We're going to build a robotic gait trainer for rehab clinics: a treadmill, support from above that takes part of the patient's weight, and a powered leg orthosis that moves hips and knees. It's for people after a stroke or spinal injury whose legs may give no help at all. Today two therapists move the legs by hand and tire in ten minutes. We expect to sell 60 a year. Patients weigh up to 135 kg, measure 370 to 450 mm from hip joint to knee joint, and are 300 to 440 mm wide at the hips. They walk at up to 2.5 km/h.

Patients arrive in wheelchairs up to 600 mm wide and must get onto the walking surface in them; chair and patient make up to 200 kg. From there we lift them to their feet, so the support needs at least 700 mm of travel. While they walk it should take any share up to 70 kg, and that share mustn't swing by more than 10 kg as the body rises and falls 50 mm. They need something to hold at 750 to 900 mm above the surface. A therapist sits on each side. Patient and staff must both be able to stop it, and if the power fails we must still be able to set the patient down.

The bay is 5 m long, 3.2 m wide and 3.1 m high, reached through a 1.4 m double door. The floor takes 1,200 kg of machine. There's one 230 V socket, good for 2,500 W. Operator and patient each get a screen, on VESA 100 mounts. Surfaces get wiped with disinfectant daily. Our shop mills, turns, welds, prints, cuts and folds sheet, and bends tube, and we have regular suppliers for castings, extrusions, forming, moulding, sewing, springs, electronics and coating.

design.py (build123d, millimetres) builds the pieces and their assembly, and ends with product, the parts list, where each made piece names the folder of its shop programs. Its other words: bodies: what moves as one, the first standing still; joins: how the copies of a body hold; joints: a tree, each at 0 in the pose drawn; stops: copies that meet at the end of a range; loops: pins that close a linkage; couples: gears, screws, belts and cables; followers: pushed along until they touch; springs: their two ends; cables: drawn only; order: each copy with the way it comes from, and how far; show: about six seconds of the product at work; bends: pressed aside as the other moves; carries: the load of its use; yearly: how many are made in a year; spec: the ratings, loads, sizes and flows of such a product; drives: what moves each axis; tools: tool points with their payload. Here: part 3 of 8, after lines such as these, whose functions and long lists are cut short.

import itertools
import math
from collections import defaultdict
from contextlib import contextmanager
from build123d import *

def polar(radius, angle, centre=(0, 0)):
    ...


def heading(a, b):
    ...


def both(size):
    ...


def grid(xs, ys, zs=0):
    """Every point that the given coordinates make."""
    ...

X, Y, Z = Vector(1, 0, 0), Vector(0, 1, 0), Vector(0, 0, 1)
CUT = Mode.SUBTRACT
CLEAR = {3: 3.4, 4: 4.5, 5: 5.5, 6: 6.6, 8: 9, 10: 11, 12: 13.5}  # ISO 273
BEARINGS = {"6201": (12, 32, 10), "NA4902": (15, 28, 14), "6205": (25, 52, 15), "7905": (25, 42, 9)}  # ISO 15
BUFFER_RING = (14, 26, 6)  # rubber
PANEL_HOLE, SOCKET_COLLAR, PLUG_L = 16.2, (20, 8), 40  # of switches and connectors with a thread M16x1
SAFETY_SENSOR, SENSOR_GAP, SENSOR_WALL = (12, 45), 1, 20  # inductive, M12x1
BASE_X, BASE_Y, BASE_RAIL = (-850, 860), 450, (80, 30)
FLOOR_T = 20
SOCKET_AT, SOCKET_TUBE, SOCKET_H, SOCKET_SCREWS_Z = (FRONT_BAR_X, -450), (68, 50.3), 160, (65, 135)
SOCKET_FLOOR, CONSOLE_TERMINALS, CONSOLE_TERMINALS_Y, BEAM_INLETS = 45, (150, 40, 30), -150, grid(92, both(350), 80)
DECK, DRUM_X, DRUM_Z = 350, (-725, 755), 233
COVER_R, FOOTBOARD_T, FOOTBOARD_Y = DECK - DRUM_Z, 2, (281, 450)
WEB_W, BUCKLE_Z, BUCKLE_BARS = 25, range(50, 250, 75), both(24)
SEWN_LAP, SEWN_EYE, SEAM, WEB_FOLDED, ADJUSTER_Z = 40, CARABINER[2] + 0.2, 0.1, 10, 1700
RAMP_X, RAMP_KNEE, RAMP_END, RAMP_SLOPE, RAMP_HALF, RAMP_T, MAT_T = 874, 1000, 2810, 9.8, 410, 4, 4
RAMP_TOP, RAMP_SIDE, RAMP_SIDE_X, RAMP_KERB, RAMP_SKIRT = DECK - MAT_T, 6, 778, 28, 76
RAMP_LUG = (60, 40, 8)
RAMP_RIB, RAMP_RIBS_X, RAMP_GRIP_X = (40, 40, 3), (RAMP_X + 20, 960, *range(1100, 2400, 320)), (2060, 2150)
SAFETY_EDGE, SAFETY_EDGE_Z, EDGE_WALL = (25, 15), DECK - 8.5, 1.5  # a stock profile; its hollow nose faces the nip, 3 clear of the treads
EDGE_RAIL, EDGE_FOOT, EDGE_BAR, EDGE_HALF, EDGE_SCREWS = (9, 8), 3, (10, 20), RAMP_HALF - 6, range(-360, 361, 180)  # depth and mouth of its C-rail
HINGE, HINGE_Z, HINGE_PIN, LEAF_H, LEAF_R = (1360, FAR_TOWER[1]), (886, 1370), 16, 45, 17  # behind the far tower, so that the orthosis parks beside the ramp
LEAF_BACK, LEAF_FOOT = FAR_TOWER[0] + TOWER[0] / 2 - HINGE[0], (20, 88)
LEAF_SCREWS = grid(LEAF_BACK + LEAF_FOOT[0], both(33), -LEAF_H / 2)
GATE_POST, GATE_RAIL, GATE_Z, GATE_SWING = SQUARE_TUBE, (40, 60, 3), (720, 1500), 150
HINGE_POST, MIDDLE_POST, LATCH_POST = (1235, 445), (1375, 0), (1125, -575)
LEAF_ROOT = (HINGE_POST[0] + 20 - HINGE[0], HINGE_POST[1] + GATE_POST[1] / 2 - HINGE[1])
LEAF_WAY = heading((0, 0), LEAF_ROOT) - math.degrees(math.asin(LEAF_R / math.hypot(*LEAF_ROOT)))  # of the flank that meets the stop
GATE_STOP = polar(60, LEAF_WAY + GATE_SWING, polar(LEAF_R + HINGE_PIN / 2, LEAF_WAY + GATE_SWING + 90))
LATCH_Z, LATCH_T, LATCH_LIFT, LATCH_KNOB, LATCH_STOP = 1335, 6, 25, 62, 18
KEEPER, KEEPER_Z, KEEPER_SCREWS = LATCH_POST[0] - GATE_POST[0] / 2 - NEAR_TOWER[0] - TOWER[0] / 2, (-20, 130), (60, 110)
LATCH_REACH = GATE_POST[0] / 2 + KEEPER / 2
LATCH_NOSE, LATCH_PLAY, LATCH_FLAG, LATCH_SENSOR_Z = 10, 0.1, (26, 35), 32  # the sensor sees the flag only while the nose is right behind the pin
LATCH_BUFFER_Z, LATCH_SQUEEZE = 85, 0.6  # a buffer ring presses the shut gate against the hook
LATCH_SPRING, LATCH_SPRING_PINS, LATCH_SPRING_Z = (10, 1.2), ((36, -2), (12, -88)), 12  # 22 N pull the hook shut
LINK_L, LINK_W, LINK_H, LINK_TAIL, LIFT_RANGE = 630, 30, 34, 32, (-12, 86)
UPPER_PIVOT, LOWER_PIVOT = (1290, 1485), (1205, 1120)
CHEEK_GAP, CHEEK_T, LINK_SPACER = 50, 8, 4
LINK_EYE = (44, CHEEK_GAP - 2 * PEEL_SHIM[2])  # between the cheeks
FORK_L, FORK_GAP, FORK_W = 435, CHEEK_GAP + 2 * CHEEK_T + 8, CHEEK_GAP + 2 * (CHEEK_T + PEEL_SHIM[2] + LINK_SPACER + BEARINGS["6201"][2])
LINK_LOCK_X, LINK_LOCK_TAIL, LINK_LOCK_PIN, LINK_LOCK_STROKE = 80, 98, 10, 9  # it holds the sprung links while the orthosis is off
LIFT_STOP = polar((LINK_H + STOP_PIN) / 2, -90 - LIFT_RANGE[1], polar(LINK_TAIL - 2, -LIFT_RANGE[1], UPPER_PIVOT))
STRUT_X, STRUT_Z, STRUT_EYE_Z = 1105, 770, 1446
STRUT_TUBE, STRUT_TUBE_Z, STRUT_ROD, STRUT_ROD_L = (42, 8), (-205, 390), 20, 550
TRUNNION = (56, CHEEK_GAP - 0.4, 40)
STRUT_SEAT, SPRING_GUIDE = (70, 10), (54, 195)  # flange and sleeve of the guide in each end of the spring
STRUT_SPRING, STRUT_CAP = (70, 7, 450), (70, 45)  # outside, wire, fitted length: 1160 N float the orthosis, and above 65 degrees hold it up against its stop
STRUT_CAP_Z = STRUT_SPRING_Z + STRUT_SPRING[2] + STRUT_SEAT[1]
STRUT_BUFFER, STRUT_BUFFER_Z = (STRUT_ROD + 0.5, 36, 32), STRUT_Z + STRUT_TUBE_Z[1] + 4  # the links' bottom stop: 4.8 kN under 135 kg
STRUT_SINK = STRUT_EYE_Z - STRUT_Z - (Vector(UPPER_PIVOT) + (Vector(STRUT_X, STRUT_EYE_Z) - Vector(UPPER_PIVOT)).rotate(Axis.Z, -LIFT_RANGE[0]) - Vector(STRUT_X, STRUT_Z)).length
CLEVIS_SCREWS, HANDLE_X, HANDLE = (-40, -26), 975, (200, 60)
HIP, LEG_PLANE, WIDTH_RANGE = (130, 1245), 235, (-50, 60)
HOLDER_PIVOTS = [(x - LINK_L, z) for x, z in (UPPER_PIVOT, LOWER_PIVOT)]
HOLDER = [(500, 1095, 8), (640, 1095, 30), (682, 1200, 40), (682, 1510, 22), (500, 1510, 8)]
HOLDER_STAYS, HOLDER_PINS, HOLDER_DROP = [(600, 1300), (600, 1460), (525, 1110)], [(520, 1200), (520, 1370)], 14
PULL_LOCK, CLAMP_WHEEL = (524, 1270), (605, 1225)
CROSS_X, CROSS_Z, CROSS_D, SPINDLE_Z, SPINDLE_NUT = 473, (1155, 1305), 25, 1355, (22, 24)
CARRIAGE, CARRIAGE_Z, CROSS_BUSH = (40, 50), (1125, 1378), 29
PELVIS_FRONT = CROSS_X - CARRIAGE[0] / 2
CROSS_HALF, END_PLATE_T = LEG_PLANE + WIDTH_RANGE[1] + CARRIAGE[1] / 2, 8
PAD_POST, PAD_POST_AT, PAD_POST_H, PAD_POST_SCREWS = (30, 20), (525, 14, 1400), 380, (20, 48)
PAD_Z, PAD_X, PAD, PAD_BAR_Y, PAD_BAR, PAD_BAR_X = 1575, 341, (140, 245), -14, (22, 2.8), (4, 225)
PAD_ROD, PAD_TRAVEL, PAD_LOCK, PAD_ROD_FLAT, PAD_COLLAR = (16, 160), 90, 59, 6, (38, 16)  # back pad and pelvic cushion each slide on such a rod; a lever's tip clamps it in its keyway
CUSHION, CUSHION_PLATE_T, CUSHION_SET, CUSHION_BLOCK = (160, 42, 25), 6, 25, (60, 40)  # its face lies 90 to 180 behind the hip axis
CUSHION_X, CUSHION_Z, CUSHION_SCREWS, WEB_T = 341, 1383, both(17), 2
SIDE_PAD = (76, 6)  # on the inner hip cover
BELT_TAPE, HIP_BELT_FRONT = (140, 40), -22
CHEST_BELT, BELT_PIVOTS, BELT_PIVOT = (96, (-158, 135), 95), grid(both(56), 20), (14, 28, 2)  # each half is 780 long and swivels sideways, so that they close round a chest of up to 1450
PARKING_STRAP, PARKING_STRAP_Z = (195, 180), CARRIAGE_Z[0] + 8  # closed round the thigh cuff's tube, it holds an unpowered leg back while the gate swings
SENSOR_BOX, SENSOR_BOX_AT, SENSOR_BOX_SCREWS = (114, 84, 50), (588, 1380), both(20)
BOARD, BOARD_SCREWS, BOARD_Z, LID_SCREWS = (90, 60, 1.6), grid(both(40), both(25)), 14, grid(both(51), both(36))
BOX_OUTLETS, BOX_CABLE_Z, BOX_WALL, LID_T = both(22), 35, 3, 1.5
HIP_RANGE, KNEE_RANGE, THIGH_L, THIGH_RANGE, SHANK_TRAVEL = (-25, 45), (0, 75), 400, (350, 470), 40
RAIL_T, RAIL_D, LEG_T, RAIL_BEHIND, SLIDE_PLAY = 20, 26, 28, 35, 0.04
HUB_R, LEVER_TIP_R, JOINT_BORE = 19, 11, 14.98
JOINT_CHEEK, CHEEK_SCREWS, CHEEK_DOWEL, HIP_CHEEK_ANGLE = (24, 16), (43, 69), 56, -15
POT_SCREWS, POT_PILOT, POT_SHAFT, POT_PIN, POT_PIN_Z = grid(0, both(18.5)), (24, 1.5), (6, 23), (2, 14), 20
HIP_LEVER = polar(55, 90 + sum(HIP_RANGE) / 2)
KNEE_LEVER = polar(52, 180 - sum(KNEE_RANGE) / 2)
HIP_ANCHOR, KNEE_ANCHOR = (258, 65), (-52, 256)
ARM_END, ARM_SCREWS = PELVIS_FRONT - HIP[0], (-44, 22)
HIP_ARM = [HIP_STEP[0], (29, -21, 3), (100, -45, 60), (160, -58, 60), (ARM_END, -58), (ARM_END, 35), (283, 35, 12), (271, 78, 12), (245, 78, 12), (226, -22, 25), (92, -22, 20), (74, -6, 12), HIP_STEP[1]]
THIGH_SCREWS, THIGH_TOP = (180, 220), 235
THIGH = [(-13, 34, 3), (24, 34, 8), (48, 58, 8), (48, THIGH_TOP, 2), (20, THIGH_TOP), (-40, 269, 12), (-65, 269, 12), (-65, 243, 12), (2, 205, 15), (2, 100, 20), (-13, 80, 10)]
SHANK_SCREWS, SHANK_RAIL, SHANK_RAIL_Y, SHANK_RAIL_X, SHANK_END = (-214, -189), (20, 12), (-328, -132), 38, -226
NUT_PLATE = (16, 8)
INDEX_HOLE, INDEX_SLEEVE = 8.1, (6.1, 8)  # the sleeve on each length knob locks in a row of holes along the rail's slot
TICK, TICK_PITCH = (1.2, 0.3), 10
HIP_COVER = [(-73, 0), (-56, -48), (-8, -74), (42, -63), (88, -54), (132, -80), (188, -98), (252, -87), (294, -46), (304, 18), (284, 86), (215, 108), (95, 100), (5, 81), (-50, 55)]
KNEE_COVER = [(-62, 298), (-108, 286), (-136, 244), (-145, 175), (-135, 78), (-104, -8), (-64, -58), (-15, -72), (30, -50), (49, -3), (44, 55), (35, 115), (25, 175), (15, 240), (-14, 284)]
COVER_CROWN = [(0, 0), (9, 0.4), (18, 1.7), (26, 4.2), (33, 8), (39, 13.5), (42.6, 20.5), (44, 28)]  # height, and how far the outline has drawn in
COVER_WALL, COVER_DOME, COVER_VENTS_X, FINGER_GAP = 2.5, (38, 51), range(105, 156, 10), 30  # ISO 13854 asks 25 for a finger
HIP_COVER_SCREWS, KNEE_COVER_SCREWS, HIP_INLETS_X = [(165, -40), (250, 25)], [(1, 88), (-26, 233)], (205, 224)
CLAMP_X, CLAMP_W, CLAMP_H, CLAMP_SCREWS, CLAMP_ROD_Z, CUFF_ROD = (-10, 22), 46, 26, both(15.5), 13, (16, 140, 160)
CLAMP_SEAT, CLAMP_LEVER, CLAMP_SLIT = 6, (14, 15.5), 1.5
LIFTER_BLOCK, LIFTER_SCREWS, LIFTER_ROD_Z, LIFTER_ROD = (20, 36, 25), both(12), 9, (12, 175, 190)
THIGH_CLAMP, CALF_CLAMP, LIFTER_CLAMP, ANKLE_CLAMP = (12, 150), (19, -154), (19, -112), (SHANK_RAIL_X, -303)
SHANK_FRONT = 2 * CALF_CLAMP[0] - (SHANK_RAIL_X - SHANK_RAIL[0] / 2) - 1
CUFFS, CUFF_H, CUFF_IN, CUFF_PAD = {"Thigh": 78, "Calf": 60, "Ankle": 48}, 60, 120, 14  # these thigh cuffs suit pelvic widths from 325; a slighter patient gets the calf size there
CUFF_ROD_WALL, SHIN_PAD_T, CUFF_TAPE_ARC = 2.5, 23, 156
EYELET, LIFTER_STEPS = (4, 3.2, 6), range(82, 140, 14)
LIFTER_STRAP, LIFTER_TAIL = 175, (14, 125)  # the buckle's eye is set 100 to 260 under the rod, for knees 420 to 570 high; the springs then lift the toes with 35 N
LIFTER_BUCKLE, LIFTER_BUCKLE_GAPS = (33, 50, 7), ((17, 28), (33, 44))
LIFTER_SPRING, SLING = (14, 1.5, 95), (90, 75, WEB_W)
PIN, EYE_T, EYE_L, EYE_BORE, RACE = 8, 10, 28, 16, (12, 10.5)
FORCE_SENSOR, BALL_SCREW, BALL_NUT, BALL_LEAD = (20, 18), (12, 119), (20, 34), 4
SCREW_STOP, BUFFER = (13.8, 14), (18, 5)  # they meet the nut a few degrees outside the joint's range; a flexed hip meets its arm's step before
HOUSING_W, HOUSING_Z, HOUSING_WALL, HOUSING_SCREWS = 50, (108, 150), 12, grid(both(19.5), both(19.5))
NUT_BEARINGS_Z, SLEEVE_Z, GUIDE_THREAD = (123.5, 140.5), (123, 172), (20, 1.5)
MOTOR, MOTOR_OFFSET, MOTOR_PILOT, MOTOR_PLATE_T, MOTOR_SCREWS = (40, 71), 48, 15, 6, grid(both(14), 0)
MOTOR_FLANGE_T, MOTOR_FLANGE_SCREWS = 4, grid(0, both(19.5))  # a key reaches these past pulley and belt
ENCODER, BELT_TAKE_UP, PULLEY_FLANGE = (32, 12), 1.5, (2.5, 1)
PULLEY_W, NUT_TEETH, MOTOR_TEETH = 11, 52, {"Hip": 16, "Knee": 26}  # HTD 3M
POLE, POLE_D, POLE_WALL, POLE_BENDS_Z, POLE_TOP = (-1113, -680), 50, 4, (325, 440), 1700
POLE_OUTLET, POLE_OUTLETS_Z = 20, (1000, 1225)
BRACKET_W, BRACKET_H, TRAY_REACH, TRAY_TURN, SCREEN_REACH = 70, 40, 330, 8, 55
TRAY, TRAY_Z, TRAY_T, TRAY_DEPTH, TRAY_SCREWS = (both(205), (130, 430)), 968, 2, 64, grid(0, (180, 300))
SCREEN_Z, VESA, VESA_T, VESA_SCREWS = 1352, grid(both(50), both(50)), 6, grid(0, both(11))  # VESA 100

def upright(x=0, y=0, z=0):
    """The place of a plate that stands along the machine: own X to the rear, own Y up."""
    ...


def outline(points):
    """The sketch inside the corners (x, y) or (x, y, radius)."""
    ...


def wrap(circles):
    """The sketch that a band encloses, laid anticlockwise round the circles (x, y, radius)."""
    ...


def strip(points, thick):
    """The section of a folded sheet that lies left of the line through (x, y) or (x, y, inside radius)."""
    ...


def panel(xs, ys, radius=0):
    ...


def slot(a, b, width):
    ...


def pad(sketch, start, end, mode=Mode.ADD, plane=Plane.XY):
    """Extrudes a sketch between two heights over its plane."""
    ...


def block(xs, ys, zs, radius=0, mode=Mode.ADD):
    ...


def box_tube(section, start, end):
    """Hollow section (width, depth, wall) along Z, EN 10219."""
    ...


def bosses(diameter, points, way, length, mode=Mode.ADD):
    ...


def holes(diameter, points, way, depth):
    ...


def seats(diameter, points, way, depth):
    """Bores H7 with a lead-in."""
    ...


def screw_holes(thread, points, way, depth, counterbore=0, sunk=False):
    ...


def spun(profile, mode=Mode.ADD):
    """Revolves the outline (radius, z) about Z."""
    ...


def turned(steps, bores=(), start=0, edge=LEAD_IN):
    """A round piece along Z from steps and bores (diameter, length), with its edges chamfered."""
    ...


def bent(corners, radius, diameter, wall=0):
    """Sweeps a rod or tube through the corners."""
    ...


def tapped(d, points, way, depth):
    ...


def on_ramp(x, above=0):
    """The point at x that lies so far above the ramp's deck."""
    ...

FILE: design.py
def make_safety_edge():
    (high, wide), (deep, mouth) = SAFETY_EDGE, EDGE_RAIL
    nose = wide / 2 - deep - high
    with BuildPart() as p:  # it stops the machine after 2 of its 15 of travel
        pad(wrap([(nose, 0, wide / 2), (-deep, -wide / 2, 0), (-deep, wide / 2, 0)]), *both(EDGE_HALF))
        block((-deep, EDGE_WALL - deep), both(mouth / 2), both(EDGE_HALF))
        pad(outline([(EDGE_WALL - deep + x, s * y) for s in both(1) for x, y in ((0, mouth / 2 + 0.8), (EDGE_FOOT, mouth / 2 - 1))[::-s]]), *both(EDGE_HALF))  # clip foot
        holes(6, [(nose - 2, 0, -EDGE_HALF)], Z, 2 * EDGE_HALF)  # contact chamber
        block((nose + 3, -deep - 2), both(wide / 2 - EDGE_WALL), both(EDGE_HALF), 2, CUT)  # overtravel
    return p.part


def make_ramp_side():
    heel = RAMP_KNEE + (RAMP_TOP - RAMP_SKIRT) / math.tan(math.radians(RAMP_SLOPE))
    with BuildPart() as p:
        pad(outline([(RAMP_SIDE_X, DRUM_Z), (BASE_X[1] + 20, DRUM_Z - 60), (BASE_X[1] + 20, FLOOR_T), (1070, FLOOR_T), (*on_ramp(1070, -RAMP_SKIRT), 30), (heel, 0), (RAMP_END + 90, 0), (RAMP_END + 90, 12, 6), (*on_ramp(RAMP_END, RAMP_KERB), 60), (*on_ramp(RAMP_KNEE, RAMP_KERB), 60), (*on_ramp(RAMP_SIDE_X, RAMP_KERB), 6)]), *both(RAMP_SIDE / 2))
        holes(2 * COVER_R + 20, [(DRUM_X[1], DRUM_Z, -RAMP_SIDE)], Z, 2 * RAMP_SIDE)
        pad(slot(*(on_ramp(x, -24) for x in RAMP_GRIP_X), 26), *both(RAMP_SIDE), CUT)
    return p.part


def make_ramp_lug():
    with BuildPart() as p:
        block(both(RAMP_LUG[0] / 2), (-RAMP_LUG[1] / 2 - 5, RAMP_LUG[1] / 2 - 5), (0, RAMP_LUG[2]))
        screw_holes(8, [(0, 0)], Z, RAMP_LUG[2])
    return p.part


def make_ramp_rib():
    with BuildPart() as p:
        box_tube(RAMP_RIB, *both(RAMP_HALF))
        holes(4.5, [(0, 0)], -Y, RAMP_RIB[1])  # vent
    return p.part


# ---- Gate and parallelogram

def make_fixed_hinge_leaf():
    face, half = LEAF_BACK + LEAF_FOOT[0], LEAF_FOOT[1] / 2
    foot = [(LEAF_BACK, -half, 0), (face, -half, 0), (face + 6, -LEAF_R - 6, -6)]
    with BuildPart() as p:
        pad(wrap([*foot, (0, 0, LEAF_R), (*GATE_STOP, 16), (-10, LEAF_R + 20, -20), *((x, -y, r) for x, y, r in foot[::-1])]), -LEAF_H, 0)
        seats(HINGE_PIN, [(0, 0), GATE_STOP], -Z, LEAF_H)
        screw_holes(10, LEAF_SCREWS, -X, LEAF_FOOT[0])
    return p.part


def make_gate_hinge_leaf():
    reach, mitre = math.sqrt(math.hypot(*LEAF_ROOT) ** 2 - LEAF_R ** 2), 2 * LEAF_R / math.tan(math.radians(LEAF_WAY))
    with BuildPart() as p:  # both leaves are bored in line after welding
        pad(wrap([(0, 0, LEAF_R), (reach + mitre, -LEAF_R, 0), (reach, LEAF_R, 0)]), 3, LEAF_H)
        seats(22, [(0, 0, 3)], Z, LEAF_H)
    return p.part


def make_bush(bore, outside, length, flange, flange_t):
    with BuildPart() as p:  # pressed in, with a running fit inside
        turned([(flange, flange_t), (outside + 0.04, length - flange_t)], [(bore + 0.06, length)])
    return p.part


def make_gate_post(latch):
    with BuildPart() as p:
        box_tube(GATE_POST, 0, GATE_Z[1] - GATE_Z[0])
        if latch:
            for d, z in ((10.1, LATCH_Z), (6, LATCH_Z + LATCH_STOP)):
                holes(d, [(0, GATE_POST[1] / 2, z - GATE_Z[0])], -Y, GATE_POST[1])
            holes(5, [(x, -GATE_POST[1] / 2, LATCH_Z + z - GATE_Z[0]) for x, z in LATCH_SPRING_PINS[1:]], Y, GATE_POST[2])
    return p.part


def make_post_plug():
    half, wall = GATE_POST[0] / 2, GATE_POST[2]
    with BuildPart() as p:
        block(both(half), both(half), (0, 4), 2 * wall)
        block(both(half - wall + 0.04), both(half - wall + 0.04), (-14, 0), wall + 0.04)  # its ribs, which bend over
    return p.part


def rail_run(post):
    """The middle, length and slant of the rails between a gate post and the middle one."""
    across = post[1] - math.copysign(GATE_POST[1] + CHEEK_T, post[1])
    return ((post[0] + MIDDLE_POST[0]) / 2, (post[1] + math.copysign(CHEEK_T, post[1])) / 2), math.hypot(post[0] - MIDDLE_POST[0], across), math.degrees(math.atan((post[0] - MIDDLE_POST[0]) / across))


def make_gate_rail(post):
    _, length, slant = rail_run(post)
    with BuildPart() as p:
        box_tube(GATE_RAIL, *both(length))
        for s in both(1):
            split(bisect_by=Plane((0, 0, s * length / 2), z_dir=(-s * Z).rotate(Axis.Y, -slant)))
        holes(4.5, [(0, 0)], Y, GATE_RAIL[1])  # vent
    return p.part


def make_gate_cheek():
    back, web = MIDDLE_POST[0] + GATE_POST[0] / 2, MIDDLE_POST[0] - 70
    with BuildPart() as p:
        pad(wrap([(back, GATE_Z[0] + 5, 0), (back, GATE_Z[1], 0), (*UPPER_PIVOT, 16), (UPPER_PIVOT[0] - 50, LIFT_STOP[1], 15), (web - 40, 1380, -40), (web - 50, 1190, -50), (*LOWER_PIVOT, 15), (web - 50, 1040, -50), (web - 60, 850, -60), (STRUT_X, STRUT_Z, 14)]), 0, CHEEK_T)
        holes(12, [UPPER_PIVOT, LOWER_PIVOT, LIFT_STOP], Z, CHEEK_T)
        holes(10.1, [(STRUT_X, STRUT_Z)], Z, CHEEK_T)
        holes(LINK_LOCK_PIN + 0.5, [(LOWER_PIVOT[0] + LINK_LOCK_X, LOWER_PIVOT[1])], Z, CHEEK_T)
    return p.part


def make_latch_keeper():
    with BuildPart() as p:
        block(both(KEEPER / 2), both(GATE_POST[1] / 2), KEEPER_Z)
        screw_holes(8, grid(KEEPER / 2, 0, KEEPER_SCREWS), -X, KEEPER, 13)
        seats(10, [(0, -GATE_POST[1] / 2)], Y, GATE_POST[1])
        holes(SAFETY_SENSOR[0], [(0, GATE_POST[1] / 2, LATCH_SENSOR_Z)], -Y, GATE_POST[1])
        holes(2 * SAFETY_SENSOR[0], [(0, GATE_POST[1] / 2, LATCH_SENSOR_Z)], -Y, GATE_POST[1] - SENSOR_WALL)
        holes(BUFFER_RING[1] + 2, [(KEEPER / 2, 0, LATCH_BUFFER_Z)], -X, BUFFER_RING[2] - LATCH_SQUEEZE)
    return p.part


def make_latch_hook():
    pin, (low, high) = -LATCH_REACH, LATCH_FLAG
    catch = pin - 5 - LATCH_PLAY
    with BuildPart() as p:  # its spring holds the nose up behind the pin
        pad(outline([(pin - 15, -18, 3), (LATCH_KNOB + 10, -10, 8), (LATCH_KNOB + 10, 10, 8), (18, 10, 3), (18, high, 5), (catch, high, 2), (catch, low, 2), (-22, low, 2), (-22, -5, 2), (catch, -5), (catch, LATCH_NOSE), (catch - 1.5, LATCH_NOSE), (pin - 15, -4)]), 0, LATCH_T)
        pad(wrap([(0, LATCH_STOP, 3.2), (*polar(LATCH_STOP, 90 - LATCH_LIFT), 3.2), (*polar(LATCH_STOP, 90 - LATCH_LIFT / 2), 3.4)]), 0, LATCH_T, CUT)
        holes(10.1, [(0, 0)], Z, LATCH_T)
        holes(8, [(LATCH_KNOB, 0)], Z, LATCH_T)
        holes(5, LATCH_SPRING_PINS[:1], Z, LATCH_T)
    return p.part


def link_eyes(x, width):
    """Two bearing seats, each from its own side, with a shoulder between them."""
    _, outside, deep = BEARINGS["6201"]
    holes(outside - 4, [(x, 0, -width / 2)], Z, width)
    for s in both(1):
        seats(outside - 0.01, [(x, 0, s * width / 2)], -s * Z, deep)  # M7


def make_upper_link():
    eye, bar = LINK_EYE[0] / 2, LINK_H / 2
    half = [(LINK_TAIL + bar, bar, bar - 1), (eye + 2, bar, 8), (eye - 8, eye, 8), (8 - eye, eye, 8), (-eye - 2, bar, 8), (eye + 2 - LINK_L, bar, 8), (eye - 8 - LINK_L, eye, 8), (-eye - LINK_L, eye, 12)]
    with BuildPart() as p:
        pad(outline([*half, *((x, -y, r) for x, y, r in half[::-1])]), *both(LINK_W / 2))
        for x in (-LINK_L, 0):
            block((x - eye, x + eye), both(eye), both(LINK_EYE[1] / 2), 12)
            link_eyes(x, LINK_EYE[1])
        holes(6, [(STRUT_X - UPPER_PIVOT[0] + x, -LINK_H / 2) for x in CLEVIS_SCREWS], Y, 16)
        holes(6, [(HANDLE_X - UPPER_PIVOT[0] + x, LINK_H / 2) for x in both(HANDLE[0] / 2)], -Y, 16)
    return p.part


def make_lower_link():
    eye, wide = (v / 2 for v in LINK_EYE)
    half = [(LINK_LOCK_TAIL, FORK_GAP / 2), (LINK_LOCK_TAIL, FORK_W / 2), (-FORK_L - 10, FORK_W / 2, 20), (-FORK_L - 45, LINK_W / 2, 20), (eye + 20 - LINK_L, LINK_W / 2, 20), (eye - LINK_L, wide), (-eye - LINK_L, wide)]
    with BuildPart() as p:
        pad(outline([(-FORK_L, FORK_GAP / 2, 15), *half, *((x, -z, *r) for x, z, *r in half[::-1]), (-FORK_L, -FORK_GAP / 2, 15)]), *both(eye), plane=Plane.XZ)
        for xs, s in itertools.product(((eye - LINK_L, -eye), (eye, LINK_LOCK_TAIL)), both(1)):
            block(xs, sorted((s * LINK_H / 2, s * eye)), both(FORK_W / 2), mode=CUT)
        link_eyes(-LINK_L, LINK_EYE[1])
        link_eyes(0, FORK_W)
        holes(16, [(LINK_LOCK_X, 0)], Z, FORK_W / 2)
    return p.part


def make_lock_body():
    with BuildPart() as p:
        turned([(16, 16), (22, 22)], [(LINK_LOCK_PIN + 0.06, 16), (13.1, 18), (6.06, 4)], start=-16)
    return p.part

def make_lock_pin():
    with BuildPart() as p:
        turned([(LINK_LOCK_PIN, 26), (13, 8), (6, 4 + LINK_LOCK_STROKE), (30, 18)], start=-16)
    return p.part


def make_spacer(bore, outside, length):
    with BuildPart() as p:
        turned([(outside, length)], [(bore, length)], edge=0.3)
    return p.part


def make_handle():
    half, high = HANDLE[0] / 2, HANDLE[1]
    with BuildPart() as p:
        pad(outline([(-half - 16, 0), (-half + 14, 0), (-half + 16, high - 10, 6), (half - 16, high - 10, 6), (half - 14, 0), (half + 16, 0), (half + 4, high, 16), (-half - 4, high, 16)]), *both(12), plane=Plane.XZ)
        screw_holes(6, grid(both(half), 0, high), -Z, high, high - 9)
    return p.part


def make_strut_clevis():
    top = UPPER_PIVOT[1] - LINK_H / 2 - STRUT_EYE_Z
    with BuildPart() as p:
        pad(outline([(13, top), (-48, top), (-48, top - 9), (-13, top - 9, 5), (-13, -13, 13), (13, -13, 13)]), *both(RAIL_T / 2))
        block((-19, 20), (-20, top - 9), both(RACE[1] / 2 + 0.05), mode=CUT)
        seats(PIN, [(0, 0, RAIL_T / 2)], -Z, RAIL_T)
        screw_holes(6, grid(CLEVIS_SCREWS, top), -Y, 9)
    return p.part


def make_trunnion():
    with BuildPart() as p:
        block(*(both(v / 2) for v in TRUNNION), 8)
        seats(STRUT_TUBE[0] + 0.1, [(0, 0, TRUNNION[2] / 2)], -Z, TRUNNION[2])
        holes(10.1, [(0, -TRUNNION[1] / 2)], Y, TRUNNION[1])
    return p.part


def make_strut_tube():
    bore, length = STRUT_TUBE[0] - 2 * STRUT_TUBE[1], STRUT_TUBE_Z[1] - STRUT_TUBE_Z[0]
    with BuildPart() as p:
        bosses(STRUT_TUBE[0], [(0, 0, STRUT_TUBE_Z[0])], Z, length)
        holes(bore, [(0, 0, STRUT_TUBE_Z[0])], Z, length)
        seats(bore + 1, [(0, 0, STRUT_TUBE_Z[1])], -Z, 60)
        holes(8, [(0, -STRUT_TUBE[0] / 2)], Y, STRUT_TUBE[0])
    return p.part


def make_spring(outside, wire, length):
    with BuildPart() as p:
        bosses(outside, [(0, 0)], Z, length)
        holes(outside - 2 * wire, [(0, 0)], Z, length)
    return p.part


def make_strut_rod():
    with BuildPart() as p:
        bosses(STRUT_ROD, [(0, 0)], -Z, STRUT_ROD_L)
        holes(8, [(0, 0)], -Z, 20)
        holes(8, [(0, 0, -STRUT_ROD_L)], Z, 24)
        holes(8, [(0, -STRUT_ROD / 2, STRUT_CAP_Z + STRUT_CAP[1] / 2 - STRUT_EYE_Z + EYE_L)], Y, STRUT_ROD)
    return p.part


def make_spring_guide():
    with BuildPart() as p:
        turned([STRUT_SEAT, SPRING_GUIDE], [(STRUT_TUBE[0] + 1, STRUT_SEAT[1] + SPRING_GUIDE[1])], edge=1)
    return p.part


def make_strut_cap():
    radius, high = STRUT_CAP[0] / 2, STRUT_CAP[1]
    bore, pilot, low = STRUT_ROD / 2 + 0.05, STRUT_TUBE[0] / 2 + 0.3, STRUT_BUFFER_Z + STRUT_BUFFER[2] + STRUT_SINK - STRUT_CAP_Z
    with BuildPart() as p:  # its pilot lands on the buffer
        spun([(bore, low), (pilot - 1, low), (pilot, low + 1), (pilot, 0), (radius, 0), (radius, high - 12), (radius - 12, high), (bore, high)])
        holes(8, [(0, -radius, high / 2)], Y, 2 * radius)
    return p.part


# ---- Holder and pelvic frame

def make_holder_plate():
    with BuildPart() as p:
        pad(outline(HOLDER), 0, CHEEK_T)
        for x, z in HOLDER_PINS:
            pad(slot((x, z + 0.1), (x, z + HOLDER_DROP), 10.2), 0, CHEEK_T, CUT)
            pad(slot((x - 30, z + HOLDER_DROP), (x, z + HOLDER_DROP), 10.2), 0, CHEEK_T, CUT)
        holes(12.05, HOLDER_PIVOTS, Z, CHEEK_T)
        screw_holes(6, HOLDER_STAYS, Z, CHEEK_T)
        holes(12, [PULL_LOCK], Z, CHEEK_T)
        holes(8, [CLAMP_WHEEL], Z, CHEEK_T)
        holes(5, [(SENSOR_BOX_AT[0] + x, SENSOR_BOX_AT[1]) for x in SENSOR_BOX_SCREWS], Z, CHEEK_T)
    return p.part


def make_holder_stay():
    with BuildPart() as p:
        turned([(18, CHEEK_GAP)], start=-CHEEK_GAP / 2)
        for s in both(1):
            holes(6, [(0, 0, s * CHEEK_GAP / 2)], -s * Z, 17)
    return p.part


def make_pull_lock():
    with BuildPart() as p:
        turned([(6, 8), (12, CHEEK_T - 1), (16, 8), (10, 5), (25, 14)], start=-CHEEK_T - 7)
    return p.part


def make_handwheel(bore):
    with BuildPart() as p:
        spun([(34, 9, 4), (45, 9, 5), (45, 22, 5), (34, 22, 4)])
        turned([(24, 19)])
        block(both(38), both(7), (12, 18))
        if bore:
            holes(bore + 0.03, [(0, 0)], Z, 19)
            holes(6, [(0, 0, 5)], X, 12)
        else:
            bosses(8, [(0, 0)], -Z, 14)
    return p.part


def make_back_piece():
    half, rear, top = CHEEK_GAP / 2 - 0.2, PAD_POST_AT[0] + PAD_POST[0] / 2, PAD_POST_AT[2]
    tongue, (wheel_x, wheel_z) = rear - PAD_POST[0], CLAMP_WHEEL
    with BuildPart() as p:
        pad(outline([(PELVIS_FRONT, 1130, 8), (rear, 1130, 8), (rear, wheel_z - 16, 12), (wheel_x + 16, wheel_z - 16, 12), (wheel_x + 16, wheel_z + 16, 12), (rear, wheel_z + 16, 12), (rear, top - 12, 3), (tongue, top - 12, 12), (tongue, top + 62, 3), (tongue - 14, top + 62, 3), (tongue - 14, top + 4, 12), (PELVIS_FRONT, top + 4, 3)]), *both(half))
        block((PELVIS_FRONT + 10, tongue - 4), (CROSS_Z[0] + 24, CROSS_Z[1] - 24), both(half), 12, CUT)
        seats(CROSS_D + 0.05, grid(CROSS_X, CROSS_Z, half), -Z, 2 * half)
        seats(8.05, [(CROSS_X, SPINDLE_Z, half)], -Z, 2 * half)
        seats(10, [(*pin, half) for pin in HOLDER_PINS], -Z, 2 * half)
        holes(6.2, [(*PULL_LOCK, half)], -Z, 10)
        holes(6, grid(PELVIS_FRONT, CROSS_Z), X, CROSS_X - PELVIS_FRONT)
        holes(6, grid(PELVIS_FRONT, CUSHION_Z, CUSHION_SCREWS), X, 18)
        holes(PAD_ROD[0] + 1, [(PELVIS_FRONT, CUSHION_Z)], X, CUSHION_X + PAD_ROD[1] + 2 - PELVIS_FRONT)
        screw_holes(6, [(tongue - 14, top + z, -PAD_POST_AT[1]) for z in PAD_POST_SCREWS], X, 14)
    return p.part


def make_cross_bar():
    with BuildPart() as p:
        Cylinder(CROSS_D / 2, 2 * CROSS_HALF)
        for s in both(1):
            holes(8, [(0, 0, s * CROSS_HALF)], -s * Z, 22)
    return p.part


def make_end_plate():
    with BuildPart() as p:
        pad(slot((0, CROSS_Z[0]), (0, SPINDLE_Z), 32), *both(END_PLATE_T / 2))
        screw_holes(8, grid(0, CROSS_Z, END_PLATE_T / 2), -Z, END_PLATE_T)
        holes(8.05, [(0, SPINDLE_Z, END_PLATE_T / 2)], -Z, END_PLATE_T)
    return p.part


def make_width_spindle():
    with BuildPart() as p:
        turned([(8, 15), (12, CROSS_HALF - CHEEK_GAP / 2 - 0.1), (8, END_PLATE_T + 20)], start=CHEEK_GAP / 2 - 15)
    return p.part


def make_hip_carriage():
    deep, wide = CARRIAGE
    with BuildPart() as p:
        block(both(deep / 2), CARRIAGE_Z, both(wide / 2), 5)
        holes(CROSS_BUSH, grid(0, CROSS_Z, wide / 2), -Z, wide)
        for s in both(1):
            holes(33.5, grid(0, CROSS_Z, s * wide / 2), -s * Z, 2)
        seats(SPINDLE_NUT[0] - 0.03, [(0, SPINDLE_Z, wide / 2)], -Z, wide)
        screw_holes(8, [(deep / 2, HIP[1] + z) for z in ARM_SCREWS], -X, deep)
        holes(6, [(-deep / 2, HIP[1] + sum(ARM_SCREWS) / 2)], X, 14)
        holes(8, [(0, CARRIAGE_Z[0])], Y, CROSS_Z[0] - CARRIAGE_Z[0])
        holes(5, [(-deep / 2, PARKING_STRAP_Z)], X, 13)
    return p.part


def make_parking_strap():
    down, up = PARKING_STRAP
    with BuildPart() as p:
        pad(strip([(-3 * WEB_T, up - down), (-3 * WEB_T, 40 - down, 20), (-16, 20 - down, 20), (-16, -down, 5), (0, -down, 5), (0, WEB_W / 2)], WEB_T), *both(BELT_TAPE[1] / 2))
        screw_holes(5, [(0, 0)], -X, WEB_T)
    return p.part


def make_pad_post():
    with BuildPart() as p:
        block(both(PAD_POST[0] / 2), both(PAD_POST[1] / 2), (0, PAD_POST_H), 5)
        holes(6, grid(-PAD_POST[0] / 2, 0, PAD_POST_SCREWS), X, PAD_POST[0])
    return p.part


def make_pad_slider():
    bar = PAD_BAR_Y - PAD_POST_AT[1]
    with BuildPart() as p:
        block(both(27), (bar - 22, 20), both(17), 6)
        block(both(PAD_POST[0] / 2 + 0.15), both(PAD_POST[1] / 2 + 0.15), both(17), 5, CUT)
        holes(PAD_BAR[0] + 0.2, [(-27, bar)], X, 54)
        holes(8, [(0, 0)], X, 27)
        holes(8, [(0, bar)], -Y, 22)
    return p.part


def make_pad_bar():
    (d, wall), (front, rear) = PAD_BAR, PAD_BAR_X
    with BuildPart() as p:
        bosses(d, [(0, 0, front)], Z, rear - front)
        holes(d - 2 * wall, [(0, 0, front)], Z, rear - front)
        holes(8.5, [(0, 0, PAD_LOCK)], X, d)
    return p.part


def make_pad_collar():
    with BuildPart() as p:
        turned([PAD_COLLAR], [(PAD_BAR[0] + 0.1, PAD_COLLAR[1])], start=-PAD_COLLAR[1] / 2)
        holes(8, [(0, 0)], X, PAD_COLLAR[0])
    return p.part


def make_pad_rod():
    d, length = PAD_ROD
    with BuildPart() as p:
        bosses(d, [(0, 0)], Z, length)
        holes(8, [(0, 0)], Z, 24)
        pad(slot((0, PAD_LOCK + 0.1), (0, PAD_LOCK + PAD_TRAVEL - 0.1), 8.2), PAD_ROD_FLAT, d, CUT, Plane.YZ)
    return p.part


def make_belt_pivot():
    d, flange, thick = BELT_PIVOT
    with BuildPart() as p:
        turned([(d, 2 * WEB_T + 0.2), (flange, thick)], [(CLEAR[8], 2 * WEB_T + 0.2 + thick)], edge=0.3)
    return p.part


def make_pad_plate():
    with BuildPart() as p:
        block(both(PAD[0] / 2), both(PAD[1] / 2), (-8, 0), 25)
        screw_holes(8, [(PAD_BAR_Y, 0, -8), *((x, y, -8) for x, y, _ in BELT_PIVOTS)], Z, 8, sunk=True)
    return p.part


def make_cushion(width, height, thick):
    with BuildPart() as p:  # skinned foam
        block(both(width / 2), both(height / 2), (-thick, 0), min(25, height / 3))
    return p.part


def make_cushion_plate():
    width, height, _ = CUSHION
    with BuildPart() as p:
        block(both(width / 2), both(height / 2), (-CUSHION_PLATE_T, 0), height / 3)
        screw_holes(8, [(0, 0, -CUSHION_PLATE_T)], Z, CUSHION_PLATE_T, sunk=True)
    return p.part


def make_cushion_block():
    length = PELVIS_FRONT - WEB_T - CUSHION_X
    with BuildPart() as p:
        block(*(both(v / 2) for v in CUSHION_BLOCK), (0, length))
        seats(PAD_ROD[0] + 0.5, [(0, 0)], Z, length)
        screw_holes(6, grid(CUSHION_SCREWS, 0), Z, length, length - 66)
        holes(8, [(0, 0, PAD_LOCK)], Y, CUSHION_BLOCK[1])
    return p.part


def make_side_pad():
    with BuildPart() as p:
        bosses(SIDE_PAD[0], [(0, 0)], Z, SIDE_PAD[1])
    return p.part


def make_hip_belt():
    half = [(PELVIS_FRONT, 70, 25), (300, 182, 120), (HIP_BELT_FRONT, 182, 110), (HIP_BELT_FRONT, 5)]
    with BuildPart() as p:
        pad(strip([*((x, -y, *r) for x, y, *r in half[::-1]), *half], WEB_T), *both(22))
        screw_holes(6, grid(PELVIS_FRONT, CUSHION_SCREWS), -X, WEB_T)
        holes(PAD_ROD[0] + 1, [(PELVIS_FRONT, 0)], -X, WEB_T)
    return p.part


def make_chest_belt():
    behind, (low, high), tip = CHEST_BELT
    doubled = behind + WEB_T + SEAM
    with BuildPart() as p:
        pad(strip([(doubled, tip), (doubled, low + 60, 30), (behind + 26, low + 30, 20), (behind + 26, low, 12), (behind, low, 12), (behind, high, 34), (0, high, 34), (0, BELT_PIVOTS[0][1] - 30)], 2 * WEB_T), *both(22))
        holes(BELT_PIVOT[0] + 0.5, [(0, BELT_PIVOTS[0][1])], X, 2 * WEB_T)
    return p.part


def make_belt_tape():
    with BuildPart() as p:  # sewn to one end of a belt, it hooks on to the other
        block(*(both(v / 2) for v in BELT_TAPE), (0, WEB_T), 6)
    return p.part


def make_sensor_box():
    length, width, high = SENSOR_BOX
    with BuildPart() as p:
        block(both(length / 2), both(width / 2), (0, high), 6)
        block(both(length / 2 - BOX_WALL), both(width / 2 - BOX_WALL), (BOX_WALL, high), 3, CUT)
        bosses(9, LID_SCREWS, Z, high)
        bosses(8, BOARD_SCREWS, Z, BOARD_Z)
        block(both(length / 2 - 2.2), both(width / 2 - 2.2), (high - LID_T, high), 4, CUT)
        holes(4, [(x, y, high) for x, y, _ in LID_SCREWS], -Z, 12)
        holes(4, [(x, y, BOARD_Z) for x, y, _ in BOARD_SCREWS], -Z, 10)
        screw_holes(5, grid(SENSOR_BOX_SCREWS, 0), Z, 3)
        holes(PANEL_HOLE, [(-length, 0, BOX_CABLE_Z)], X, 2 * length)
        holes(PANEL_HOLE, grid(BOX_OUTLETS, 0, BOX_CABLE_Z), -Y, width)
    return p.part


def make_sensor_box_lid():
    with BuildPart() as p:
        block(both(SENSOR_BOX[0] / 2 - 2.6), both(SENSOR_BOX[1] / 2 - 2.6), (-LID_T, 0), 4)
        screw_holes(3, LID_SCREWS, -Z, LID_T)
    return p.part


def make_board():
    with BuildPart() as p:
        block(both(BOARD[0] / 2), both(BOARD[1] / 2), (0, BOARD[2]))
        holes(3.2, BOARD_SCREWS, Z, BOARD[2])
    return p.part


# ---- Legs

def clevis(pin, angle, reach, thick):
    """The slot and pin bore for an eye, open toward angle."""
    pad(Pos(*pin) * Rot(0, 0, angle) * panel((-reach, 30), both(60)), *both(RACE[1] / 2 + 0.05), CUT)
    seats(PIN + 0.02, [(*pin, thick / 2)], -Z, thick)


def ticks(x, heights, thick):
    """A length scale on both faces."""
    for z in (-thick / 2, thick / 2 - TICK[1]):
        pad(Sketch([slot((x, y), (x + 4, y), TICK[0]) for y in heights]), z, z + TICK[1], CUT)


def cheek_seat(angle):
    holes(6, [(*polar(r, angle), -LEG_T / 2) for r in CHEEK_SCREWS], Z, LEG_T)
    seats(8, [(*polar(CHEEK_DOWEL, angle), LEG_T / 2)], -Z, LEG_T)


def clamp_seat(point, thick, d=6, spread=CLAMP_SCREWS):
    holes(d, [(point[0], point[1] + y, -thick / 2) for y in spread], Z, thick)


def make_hip_arm():
    with BuildPart() as p:
        pad(outline(HIP_ARM), *both(LEG_T / 2))
        block((244, 292), (-38, 10), both(LEG_T / 2), 12, CUT)
        clevis(HIP_ANCHOR, 90, 16, LEG_T)
        cheek_seat(HIP_CHEEK_ANGLE)
        holes(4, [(*s, -LEG_T / 2) for s in HIP_COVER_SCREWS], Z, LEG_T)
        holes(8, grid(ARM_END, ARM_SCREWS), -X, 22)
        holes(6, [(ARM_END, sum(ARM_SCREWS) / 2)], -X, 14)
    return p.part


def make_joint_cheek():
    (radius, thick), (_, outside, width) = JOINT_CHEEK, BEARINGS["NA4902"]
    with BuildPart() as p:
        pad(wrap([(0, 0, radius), (CHEEK_SCREWS[1], 0, 9)]), 0, thick)
        holes(POT_PILOT[0], [(0, 0)], Z, thick)
        seats(outside, [(0, 0)], Z, width)
        screw_holes(6, grid(CHEEK_SCREWS, 0, thick), -Z, thick, 6)
        seats(8.02, [(CHEEK_DOWEL, 0)], Z, thick)
        holes(3, POT_SCREWS, Z, thick)
    return p.part


def make_joint_shaft():
    bore, _, width = BEARINGS["NA4902"]
    length = LEG_T + 2 * width
    with BuildPart() as p:  # 15 k5
        turned([(bore + 0.01, length)], [(0, length - 14), (6.5, 14)], start=-length / 2)
        holes(POT_PIN[0], [(0, -bore, POT_PIN_Z)], Y, 2 * bore)
    return p.part


def make_potentiometer():
    with BuildPart() as p:
        pad(wrap([(*POT_SCREWS[0][:2], 4), (0, 0, 14), (*POT_SCREWS[1][:2], 4), (0, 0, 14)]), 0, 2)
        turned([(POT_PILOT[0] - 0.05, POT_PILOT[1]), (22, 14)], start=-POT_PILOT[1])
        holes(6.1, [(0, 0, -POT_PILOT[1])], Z, 10 + POT_PILOT[1])
        screw_holes(3, POT_SCREWS, Z, 2)
    return p.part


def make_potentiometer_shaft():
    with BuildPart() as p:  # its slot straddles the joint shaft's cross pin
        turned([POT_SHAFT])
        block(both(POT_PIN[0] / 2), both(POT_SHAFT[0]), (0, 5), mode=CUT)
    return p.part


def make_thigh_rail():
    top, low = THIGH_SCREWS[1] - THIGH_RANGE[0], THIGH_SCREWS[0] - THIGH_RANGE[1]
    half, blend = RAIL_D / 2, 30
    with BuildPart() as p:
        pad(wrap([(*HIP_LEVER, LEVER_TIP_R), (0, 0, HUB_R), (-half - blend, -45, -blend), (3 - half, low - 11, 3), (half - 3, low - 11, 3), (half + blend, -45, -blend), (0, 0, HUB_R)]), *both(RAIL_T / 2))
        seats(JOINT_BORE, [(0, 0, RAIL_T / 2)], -Z, RAIL_T)
        clevis(HIP_LEVER, 90, 26, RAIL_T)
        pad(slot((0, top - 0.1), (0, low + 0.1), 6.2), *both(RAIL_T / 2), CUT)
        holes(INDEX_HOLE, grid(0, range(THIGH_SCREWS[1] - THIGH_RANGE[1], top + 1, TICK_PITCH), -RAIL_T / 2), Z, RAIL_T)
        ticks(6, range(THIGH_TOP - THIGH_RANGE[1], THIGH_TOP - THIGH_RANGE[0] + 1, TICK_PITCH), RAIL_T)
    return p.part


def make_thigh():
    with BuildPart() as p:
        pad(outline(THIGH), *both(LEG_T / 2))
        block((RAIL_BEHIND - RAIL_D / 2 - SLIDE_PLAY, 60), (0, 300), both(RAIL_T / 2 + SLIDE_PLAY), mode=CUT)
        clevis(KNEE_ANCHOR, 180, 16, LEG_T)
        cheek_seat(90)
        clamp_seat(THIGH_CLAMP, LEG_T)
        for d, y in zip((6.2, INDEX_HOLE), THIGH_SCREWS):
            holes(d, [(RAIL_BEHIND, y, -LEG_T / 2)], Z, LEG_T)
        holes(4, [(*s, -LEG_T / 2) for s in KNEE_COVER_SCREWS], Z, LEG_T)
    return p.part


def make_shank():
    rear = SHANK_RAIL_X + SHANK_RAIL[0] / 2
    with BuildPart() as p:
        pad(wrap([(*KNEE_LEVER, LEVER_TIP_R), (SHANK_FRONT - 40, -56, -40), (SHANK_FRONT + 4, SHANK_END + 4, 4), (rear - 4, SHANK_END + 4, 4), (rear - 25, -72, 25), (0, 0, HUB_R)]), *both(RAIL_T / 2))
        pad(slot((SHANK_END - 10, 0), (SHANK_RAIL_Y[1] + SHANK_TRAVEL + 2, 0), SHANK_RAIL[1] + 2 * SLIDE_PLAY), rear - SHANK_RAIL[0] - SLIDE_PLAY, rear, CUT, Plane.YZ)
        seats(JOINT_BORE, [(0, 0, RAIL_T / 2)], -Z, RAIL_T)
        clevis(KNEE_LEVER, heading((0, 0), KNEE_LEVER), 24, RAIL_T)
        clamp_seat(CALF_CLAMP, RAIL_T)
        clamp_seat(LIFTER_CLAMP, RAIL_T, 5, LIFTER_SCREWS)
        for d, y in zip((6.2, INDEX_HOLE), SHANK_SCREWS):
            holes(d, [(SHANK_RAIL_X, y, -RAIL_T / 2)], Z, RAIL_T)
    return p.part


def make_shank_rail():
    deep, thick = SHANK_RAIL
    with BuildPart() as p:
        block(both(deep / 2), SHANK_RAIL_Y, both(thick / 2), 3)
        pad(slot((0, SHANK_SCREWS[0] - SHANK_TRAVEL + 0.1), (0, SHANK_SCREWS[1] + SHANK_TRAVEL - 0.1), 6.2), *both(thick / 2), CUT)
        holes(INDEX_HOLE, grid(0, range(SHANK_SCREWS[1] - SHANK_TRAVEL, SHANK_SCREWS[1] + SHANK_TRAVEL + 1, TICK_PITCH), -thick / 2), Z, thick)
        clamp_seat((0, ANKLE_CLAMP[1]), thick)
        ticks(5, range(SHANK_END - SHANK_TRAVEL, SHANK_END + SHANK_TRAVEL + 1, TICK_PITCH), thick)
    return p.part


def make_nut_plate(heights):
    width, thick = NUT_PLATE
    with BuildPart() as p:  # the guide screw keeps it from turning with the knob
        pad(slot(*((0, y) for y in heights), width), *both(thick / 2))
        holes(6, grid(0, heights, -thick / 2), Z, thick)
    return p.part


def make_guide_cylinder():
    d, end = 24, HOUSING_Z[0] + HOUSING_WALL
    with BuildPart() as p:
        turned([(d, HOUSING_Z[0] + d / 2), (GUIDE_THREAD[0], HOUSING_WALL)], [(0, 48), (SCREW_STOP[0] + 0.2, end + d / 2 - 48)], start=-d / 2)
        spun([(8.8, HOUSING_Z[0]), (d, HOUSING_Z[0]), (d, HOUSING_Z[0] + 3), (8.8, HOUSING_Z[0] + 3)], CUT)  # thread relief
        for s in both(1):
            block(both(d), sorted((s * EYE_T / 2, s * d)), (-d, 32), mode=CUT)
        seats(EYE_BORE, [(0, EYE_T / 2)], -Y, EYE_T)
    return p.part


def make_nut_housing():
    front, outside = HOUSING_Z[1], BEARINGS["7905"][1]
    with BuildPart() as p:
        block(both(HOUSING_W / 2), both(HOUSING_W / 2), HOUSING_Z, 6)
        holes(GUIDE_THREAD[0], [(0, 0, front)], -Z, front)
        holes(outside - 6, [(0, 0, front)], -Z, front - HOUSING_Z[0] - HOUSING_WALL)
        seats(outside - 0.02, [(0, 0, front)], -Z, front - NUT_BEARINGS_Z[0])  # N7
        holes(4, [(x, y, front) for x, y, _ in HOUSING_SCREWS], -Z, 14)
    return p.part


def make_nut_sleeve():
    (rear, front), (bore, _, width) = SLEEVE_Z, BEARINGS["7905"]
    collar = NUT_BEARINGS_Z[0] + width, NUT_BEARINGS_Z[1]
    with BuildPart() as p:  # 25 k5
        turned([(bore + 0.01, collar[0] - rear), (30, collar[1] - collar[0]), (bore + 0.01, front - collar[1])], [(16, front - rear - BALL_NUT[1]), (BALL_NUT[0] + 0.04, BALL_NUT[1])], start=rear)
    return p.part


def make_ball_nut():
    with BuildPart() as p:
        turned([(16, 10), BALL_NUT], [(BALL_SCREW[0] + 0.1, 10 + BALL_NUT[1])], start=-10)
        block(both(BALL_NUT[0]), both(1.5), (BALL_NUT[1] - 2.5, BALL_NUT[1]), mode=CUT)  # spanner slots
    return p.part


def make_ball_screw():
    with BuildPart() as p:
        turned([SCREW_STOP, BALL_SCREW, (8, 9)], start=-BALL_SCREW[1] - SCREW_STOP[1], edge=0.2)
    return p.part


def make_force_sensor():
    with BuildPart() as p:
        turned([FORCE_SENSOR, (8, 11)], [(8, 11), (0, FORCE_SENSOR[1])])
    return p.part


def make_rod_eye():
    with BuildPart() as p:
        pad(wrap([(0, 0, LEVER_TIP_R), (-EYE_L, 7, 0), (-EYE_L, -7, 0)]), *both(EYE_T / 2))
        seats(EYE_BORE, [(0, 0, EYE_T / 2)], -Z, EYE_T)
        holes(8, [(-EYE_L, 0)], X, 16)
    return p.part


def make_motor_plate():
    half = HOUSING_W / 2 - 6
    with BuildPart() as p:
        pad(wrap([(-half, half, 6), (-half, -half, 6), (MOTOR_OFFSET + BELT_TAKE_UP, -half, 6), (MOTOR_OFFSET, 0, MOTOR[0] / 2), (MOTOR_OFFSET + BELT_TAKE_UP, half, 6)]), 0, MOTOR_PLATE_T)
        holes(BEARINGS["7905"][1] - 6, [(0, 0)], Z, MOTOR_PLATE_T)
        screw_holes(4, HOUSING_SCREWS, Z, MOTOR_PLATE_T)
        for y, width in ((0, 8), *((y, CLEAR[4]) for _, y, _ in MOTOR_FLANGE_SCREWS)):  # the motor's flange slides to tighten the belt
            pad(slot(*((MOTOR_OFFSET + shift, y) for shift in both(BELT_TAKE_UP)), width), 0, MOTOR_PLATE_T, CUT)
    return p.part


def make_motor_flange():
    low, high = ((x, y, 5.5) for x, y, _ in MOTOR_FLANGE_SCREWS)
    with BuildPart() as p:
        pad(wrap([low, (0, 0, MOTOR[0] / 2), high, (0, 0, MOTOR[0] / 2)]), 0, MOTOR_FLANGE_T)
        holes(MOTOR_PILOT + 0.05, [(0, 0)], Z, MOTOR_FLANGE_T)
        holes(4, MOTOR_FLANGE_SCREWS, Z, MOTOR_FLANGE_T)
        screw_holes(3, [(x, y, MOTOR_FLANGE_T) for x, y, _ in MOTOR_SCREWS], -Z, MOTOR_FLANGE_T, sunk=True)
    return p.part


def make_joint_motor():
    rear = -MOTOR[1] - ENCODER[1]
    with BuildPart() as p:
        turned([ENCODER, MOTOR, (MOTOR_PILOT, 2)], [(0, ENCODER[1] + 6), (6.1, MOTOR[1] - 4)], start=rear)
        holes(3, MOTOR_SCREWS, -Z, 6)
        block(both(5), both(7), (rear - 6, rear), 1)  # keyed plug
    return p.part


def pulley_d(teeth):
    return teeth * 3 / math.pi - 0.76


def pulley_thread(teeth, bore, screw):
    return tapped(screw, [(bore / 2, 0, PULLEY_W / 2)], X, (pulley_d(teeth) - bore) / 2)


def make_pulley(teeth, bore, screw, flanged=True):
    rise, thick = PULLEY_FLANGE if flanged else (0, 0)
    with BuildPart() as p:
        bosses(pulley_d(teeth), [(0, 0)], Z, PULLEY_W)
        holes(1.9, [polar(pulley_d(teeth) / 2 - 0.25, 360 * k / teeth) for k in range(teeth)], Z, PULLEY_W)
        if flanged:
            bosses(pulley_d(teeth) + 2 * rise, grid(0, 0, (-thick, PULLEY_W)), Z, thick)
        seats(bore + 0.04, [(0, 0, -thick)], Z, PULLEY_W + 2 * thick)
        holes(screw, [(0, 0, PULLEY_W / 2)], X, pulley_d(teeth))
    return p.part


def pillow(points, side, wall=0):
    """Half of a drive cover's body, or of the room a wall inside it, lofted through its outline as that draws in toward the crown."""
    inward = [heading(points[k - 1], points[(k + 1) % len(points)]) + 90 for k in range(len(points))]
    knots = [0, *itertools.accumulate(math.dist(a, b) for a, b in zip(points, points[1:] + points[:1]))]
    rise = side * (1 - wall / COVER_CROWN[-1][0])
    return Solid.make_loft([Wire([Edge.make_spline([Vector(*polar(drawn + wall, a, p), z * rise) for p, a in zip(points, inward)], periodic=True, parameters=knots)]) for z, drawn in COVER_CROWN])


def cover_shell(points, fixings, side, domed, notch=None):
    """A hollow half cover with its screw wells, and on the outer half the dome over the potentiometer."""
    solids, high = [], COVER_CROWN[-1][0]
    for wall in (0, COVER_WALL):
        with BuildPart(mode=Mode.PRIVATE) as p:
            add(pillow(points, side, wall))
            if domed:
                radius, top = (v - wall for v in COVER_DOME)
                spun([(0, side * 20), (radius, side * 20), (radius, side * top, 11 - wall), (0, side * top)])
            if notch:
                block(*((a - wall, b + wall) for a, b in notch), both(high + 9), 14 + wall, CUT)
            holes(8.5 + 2 * wall, [(*f, side * (LEG_T / 2 + 3) * (not wall)) for f in fixings], side * Z, high)
        solids.append(p.part)
    add(solids[0])
    add(solids[1], mode=CUT)
    screw_holes(4, fixings, side * Z, high)
    holes(9 + 2 * COVER_WALL, fixings, side * Z, LEG_T / 2)


def make_hip_cover(side, domed):
    with BuildPart() as p:
        cover_shell(HIP_COVER, HIP_COVER_SCREWS, side, domed)
        pad(wrap([(0, 0, RAIL_D / 2 + FINGER_GAP), *((*polar(130, -90 - a), RAIL_D / 2 + FINGER_GAP) for a in HIP_RANGE[::-1])]), *both(RAIL_T / 2 + 1), CUT)
        block((250, ARM_END), (HIP_ARM[4][1] - 1, HIP_ARM[5][1] + 1), both(LEG_T / 2), mode=CUT)
        holes(14, [(-60, 12)], -X, 30)  # the knee's cable
        holes(14, grid(HIP_INLETS_X, -80), -Y, 30)  # motor and sensor cables
        if not domed:
            pad(Sketch([slot((x, 30), (x, 62), 3) for x in COVER_VENTS_X]), *both(COVER_DOME[1]), CUT)
    return p.part


def make_knee_cover(side, domed):
    with BuildPart() as p:
        cover_shell(KNEE_COVER, KNEE_COVER_SCREWS, side, domed, ((-9, 60), (THIGH_CLAMP[1] - 26, THIGH_SCREWS[0] + 14)))
        block((1, 60), (30, THIGH_TOP + 14), both(LEG_T / 2), mode=CUT)
        block((SHANK_FRONT - FINGER_GAP, 60), (-90, 40), both(RAIL_T / 2 + 1), mode=CUT)  # the straight shank leaves room for a finger
        holes(14, [(-95, 275)], Y, 30)  # cable way
    return p.part


def make_rod_clamp(slit=True):
    with BuildPart() as p:  # the lever draws the slit bore shut round the rod
        block(CLAMP_X, both(CLAMP_W / 2), (0, CLAMP_H), 2)
        seats(CUFF_ROD[0] + 0.05, [(CLAMP_X[0], 0, CLAMP_ROD_Z)], X, CLAMP_X[1] - CLAMP_X[0])
        screw_holes(6, grid(0, CLAMP_SCREWS, CLAMP_H), -Z, CLAMP_H, CLAMP_H - CLAMP_SEAT)
        screw_holes(6, [(*CLAMP_LEVER, CLAMP_H)], -Z, CLAMP_H - CLAMP_ROD_Z)
        holes(6, [CLAMP_LEVER], Z, CLAMP_ROD_Z)
        if slit:
            block(CLAMP_X, (0, CLAMP_W), [CLAMP_ROD_Z + v for v in both(CLAMP_SLIT / 2)], mode=CUT)
    return p.part


def make_lifter_clamp():
    length, width, high = LIFTER_BLOCK
    with BuildPart() as p:
        block(both(length / 2), both(width / 2), (0, high))
        seats(LIFTER_ROD[0] + 0.1, [(-length / 2, 0, LIFTER_ROD_Z)], X, length)
        holes(6, [(0, 0, LIFTER_ROD_Z)], Z, high)
        screw_holes(5, grid(0, LIFTER_SCREWS, high), -Z, high, 5)
    return p.part


def cuff_rod_line(rod):
    return [(-rod[1], 0, 0), (0, 0, 0), (0, 0, -rod[2])]


def make_cuff_rod(rod, steps=()):
    d = rod[0]
    with BuildPart() as p:
        bent(cuff_rod_line(rod), 2 * d, d, CUFF_ROD_WALL)
        for ahead in steps:  # the knob's stud passes through one of these
            holes(6.2, [(-LIFTER_CLAMP[0] - ahead, 0, d / 2)], -Z, d)
    return p.part


def make_rod_plug(d, wall=CUFF_ROD_WALL):
    with BuildPart() as p:
        turned([(d - 2 * wall + 0.08, 6), (d, 2)], start=-6, edge=0.5)  # its ribs, which bend over
    return p.part


def make_cuff(radius):
    with BuildPart() as p:
        Cylinder(radius + 3, CUFF_H)
        pad(panel((-0.15 * radius, 2 * radius), both(CUFF_H / 2), 15), *both(2 * radius), Mode.INTERSECT, Plane.XZ)
        pad(panel(both(14), both(CLAMP_W / 2 + 1), 6), 0, radius + CUFF_PAD, plane=Plane.YZ)
        Cylinder(radius, CUFF_H, mode=CUT)
        holes(7, grid(0, 0, CLAMP_SCREWS), X, 2 * radius)
    return p.part


def make_lifter_strap():
    (out, hanging), leaves = LIFTER_TAIL, LIFTER_BUCKLE_GAPS[0][1] - 3 - LIFTER_STRAP
    with BuildPart() as p:
        pad(strip([(WEB_W / 2, -WEB_T / 2), (leaves, -WEB_T / 2, 2), (leaves - out / 2, out, 4), (leaves - hanging, out)][::-1], WEB_T), *both(WEB_W / 2), plane=Plane.YZ)
        holes(LIFTER_ROD[0], [(0, 0, -WEB_T)], Z, 2 * WEB_T)
    return p.part


def make_lifter_buckle():
    (wide, high, thick), (lower, upper) = LIFTER_BUCKLE, LIFTER_BUCKLE_GAPS
    with BuildPart() as p:
        block(both(wide / 2), (lower[0] - 5, high), both(thick / 2), 3)
        pad(wrap([(0, 0, 4.5), (12, lower[0], 0), (-12, lower[0], 0)]), *both(WEB_T / 2))
        holes(2.4, [(0, 0, -WEB_T)], Z, 2 * WEB_T)
        block(both(WEB_W / 2 + 0.2), (lower[1], high), both(WEB_T / 2), mode=CUT)
        for ys in (lower, upper):
            block(both(WEB_W / 2 + 0.2), ys, both(thick / 2), mode=CUT)
    return p.part


def make_loop_spring(outside, wire, length):
    """An extension spring along Z; its length lies between the middles of the wire in its two loops."""
    loop = (outside - wire) / 2
    coils = length - 4 * loop + 1
    with BuildPart() as p:
        turned([(outside, coils)], [(0, 2), (outside - 2 * wire, coils - 4), (0, 2)], start=(length - coils) / 2)
        with Locations(upright(z=loop), upright(z=length - loop)):
            Torus(loop, wire / 2)
    return p.part


def make_foot_sling():
    half, deep = (SLING[0] + WEB_T) / 2, SLING[1]
    with BuildPart() as p:
        pad(strip([(-half, 7), (-half, -deep, 25), (half, -deep, 25), (half, 7)], WEB_T), *both(SLING[2] / 2))
        holes(EYELET[0], [(-half - WEB_T, 0)], X, 2 * (half + WEB_T))
    return p.part

def make_eyelet():
    outside, bore, flange = EYELET
    with BuildPart() as p:
        turned([(outside, WEB_T + 0.4), (flange, 0.4)], [(bore, WEB_T + 0.8)], start=-WEB_T / 2 - 0.4)
    return p.part


# ---- Console

def pole_line():
    corners = [(*SOCKET_AT, BASE_RAIL[1] + SOCKET_FLOOR), (*SOCKET_AT, POLE_BENDS_Z[0]), (*POLE, POLE_BENDS_Z[1]), (*POLE, POLE_TOP)]
    return [Vector(c) - Vector(POLE) for c in corners]


def make_console_pole():
    with BuildPart() as p:
        bent(pole_line(), 2 * POLE_D, POLE_D, POLE_WALL)
        holes(POLE_OUTLET, grid(0, 0, POLE_OUTLETS_Z), -Y, POLE_D)
    return p.part


def clamp_outline(reach, width):
    return wrap([(0, 0, width / 2), (22, reach - 4, 4), (-22, reach - 4, 4)])


def pole_clamp(reach, high, width=BRACKET_W):
    """A block round the pole that reaches along +Y, with a clamp screw's thread behind."""
    pad(clamp_outline(reach, width), *both(high / 2))
    seats(POLE_D + 0.3, [(0, 0, high / 2)], -Z, high)
    holes(8, [(0, 0)], -Y, width)


def make_tray_bracket():
    with BuildPart() as p:
        pole_clamp(TRAY_REACH, BRACKET_H)
        holes(6, [(x, y, -BRACKET_H / 2) for x, y, _ in TRAY_SCREWS], Z, 16)
    return p.part


def make_screen_bracket():
    with BuildPart() as p:
        pole_clamp(SCREEN_REACH, BRACKET_H)
        holes(6, [(0, SCREEN_REACH, z) for _, z, _ in VESA_SCREWS], -Y, 19)
    return p.part
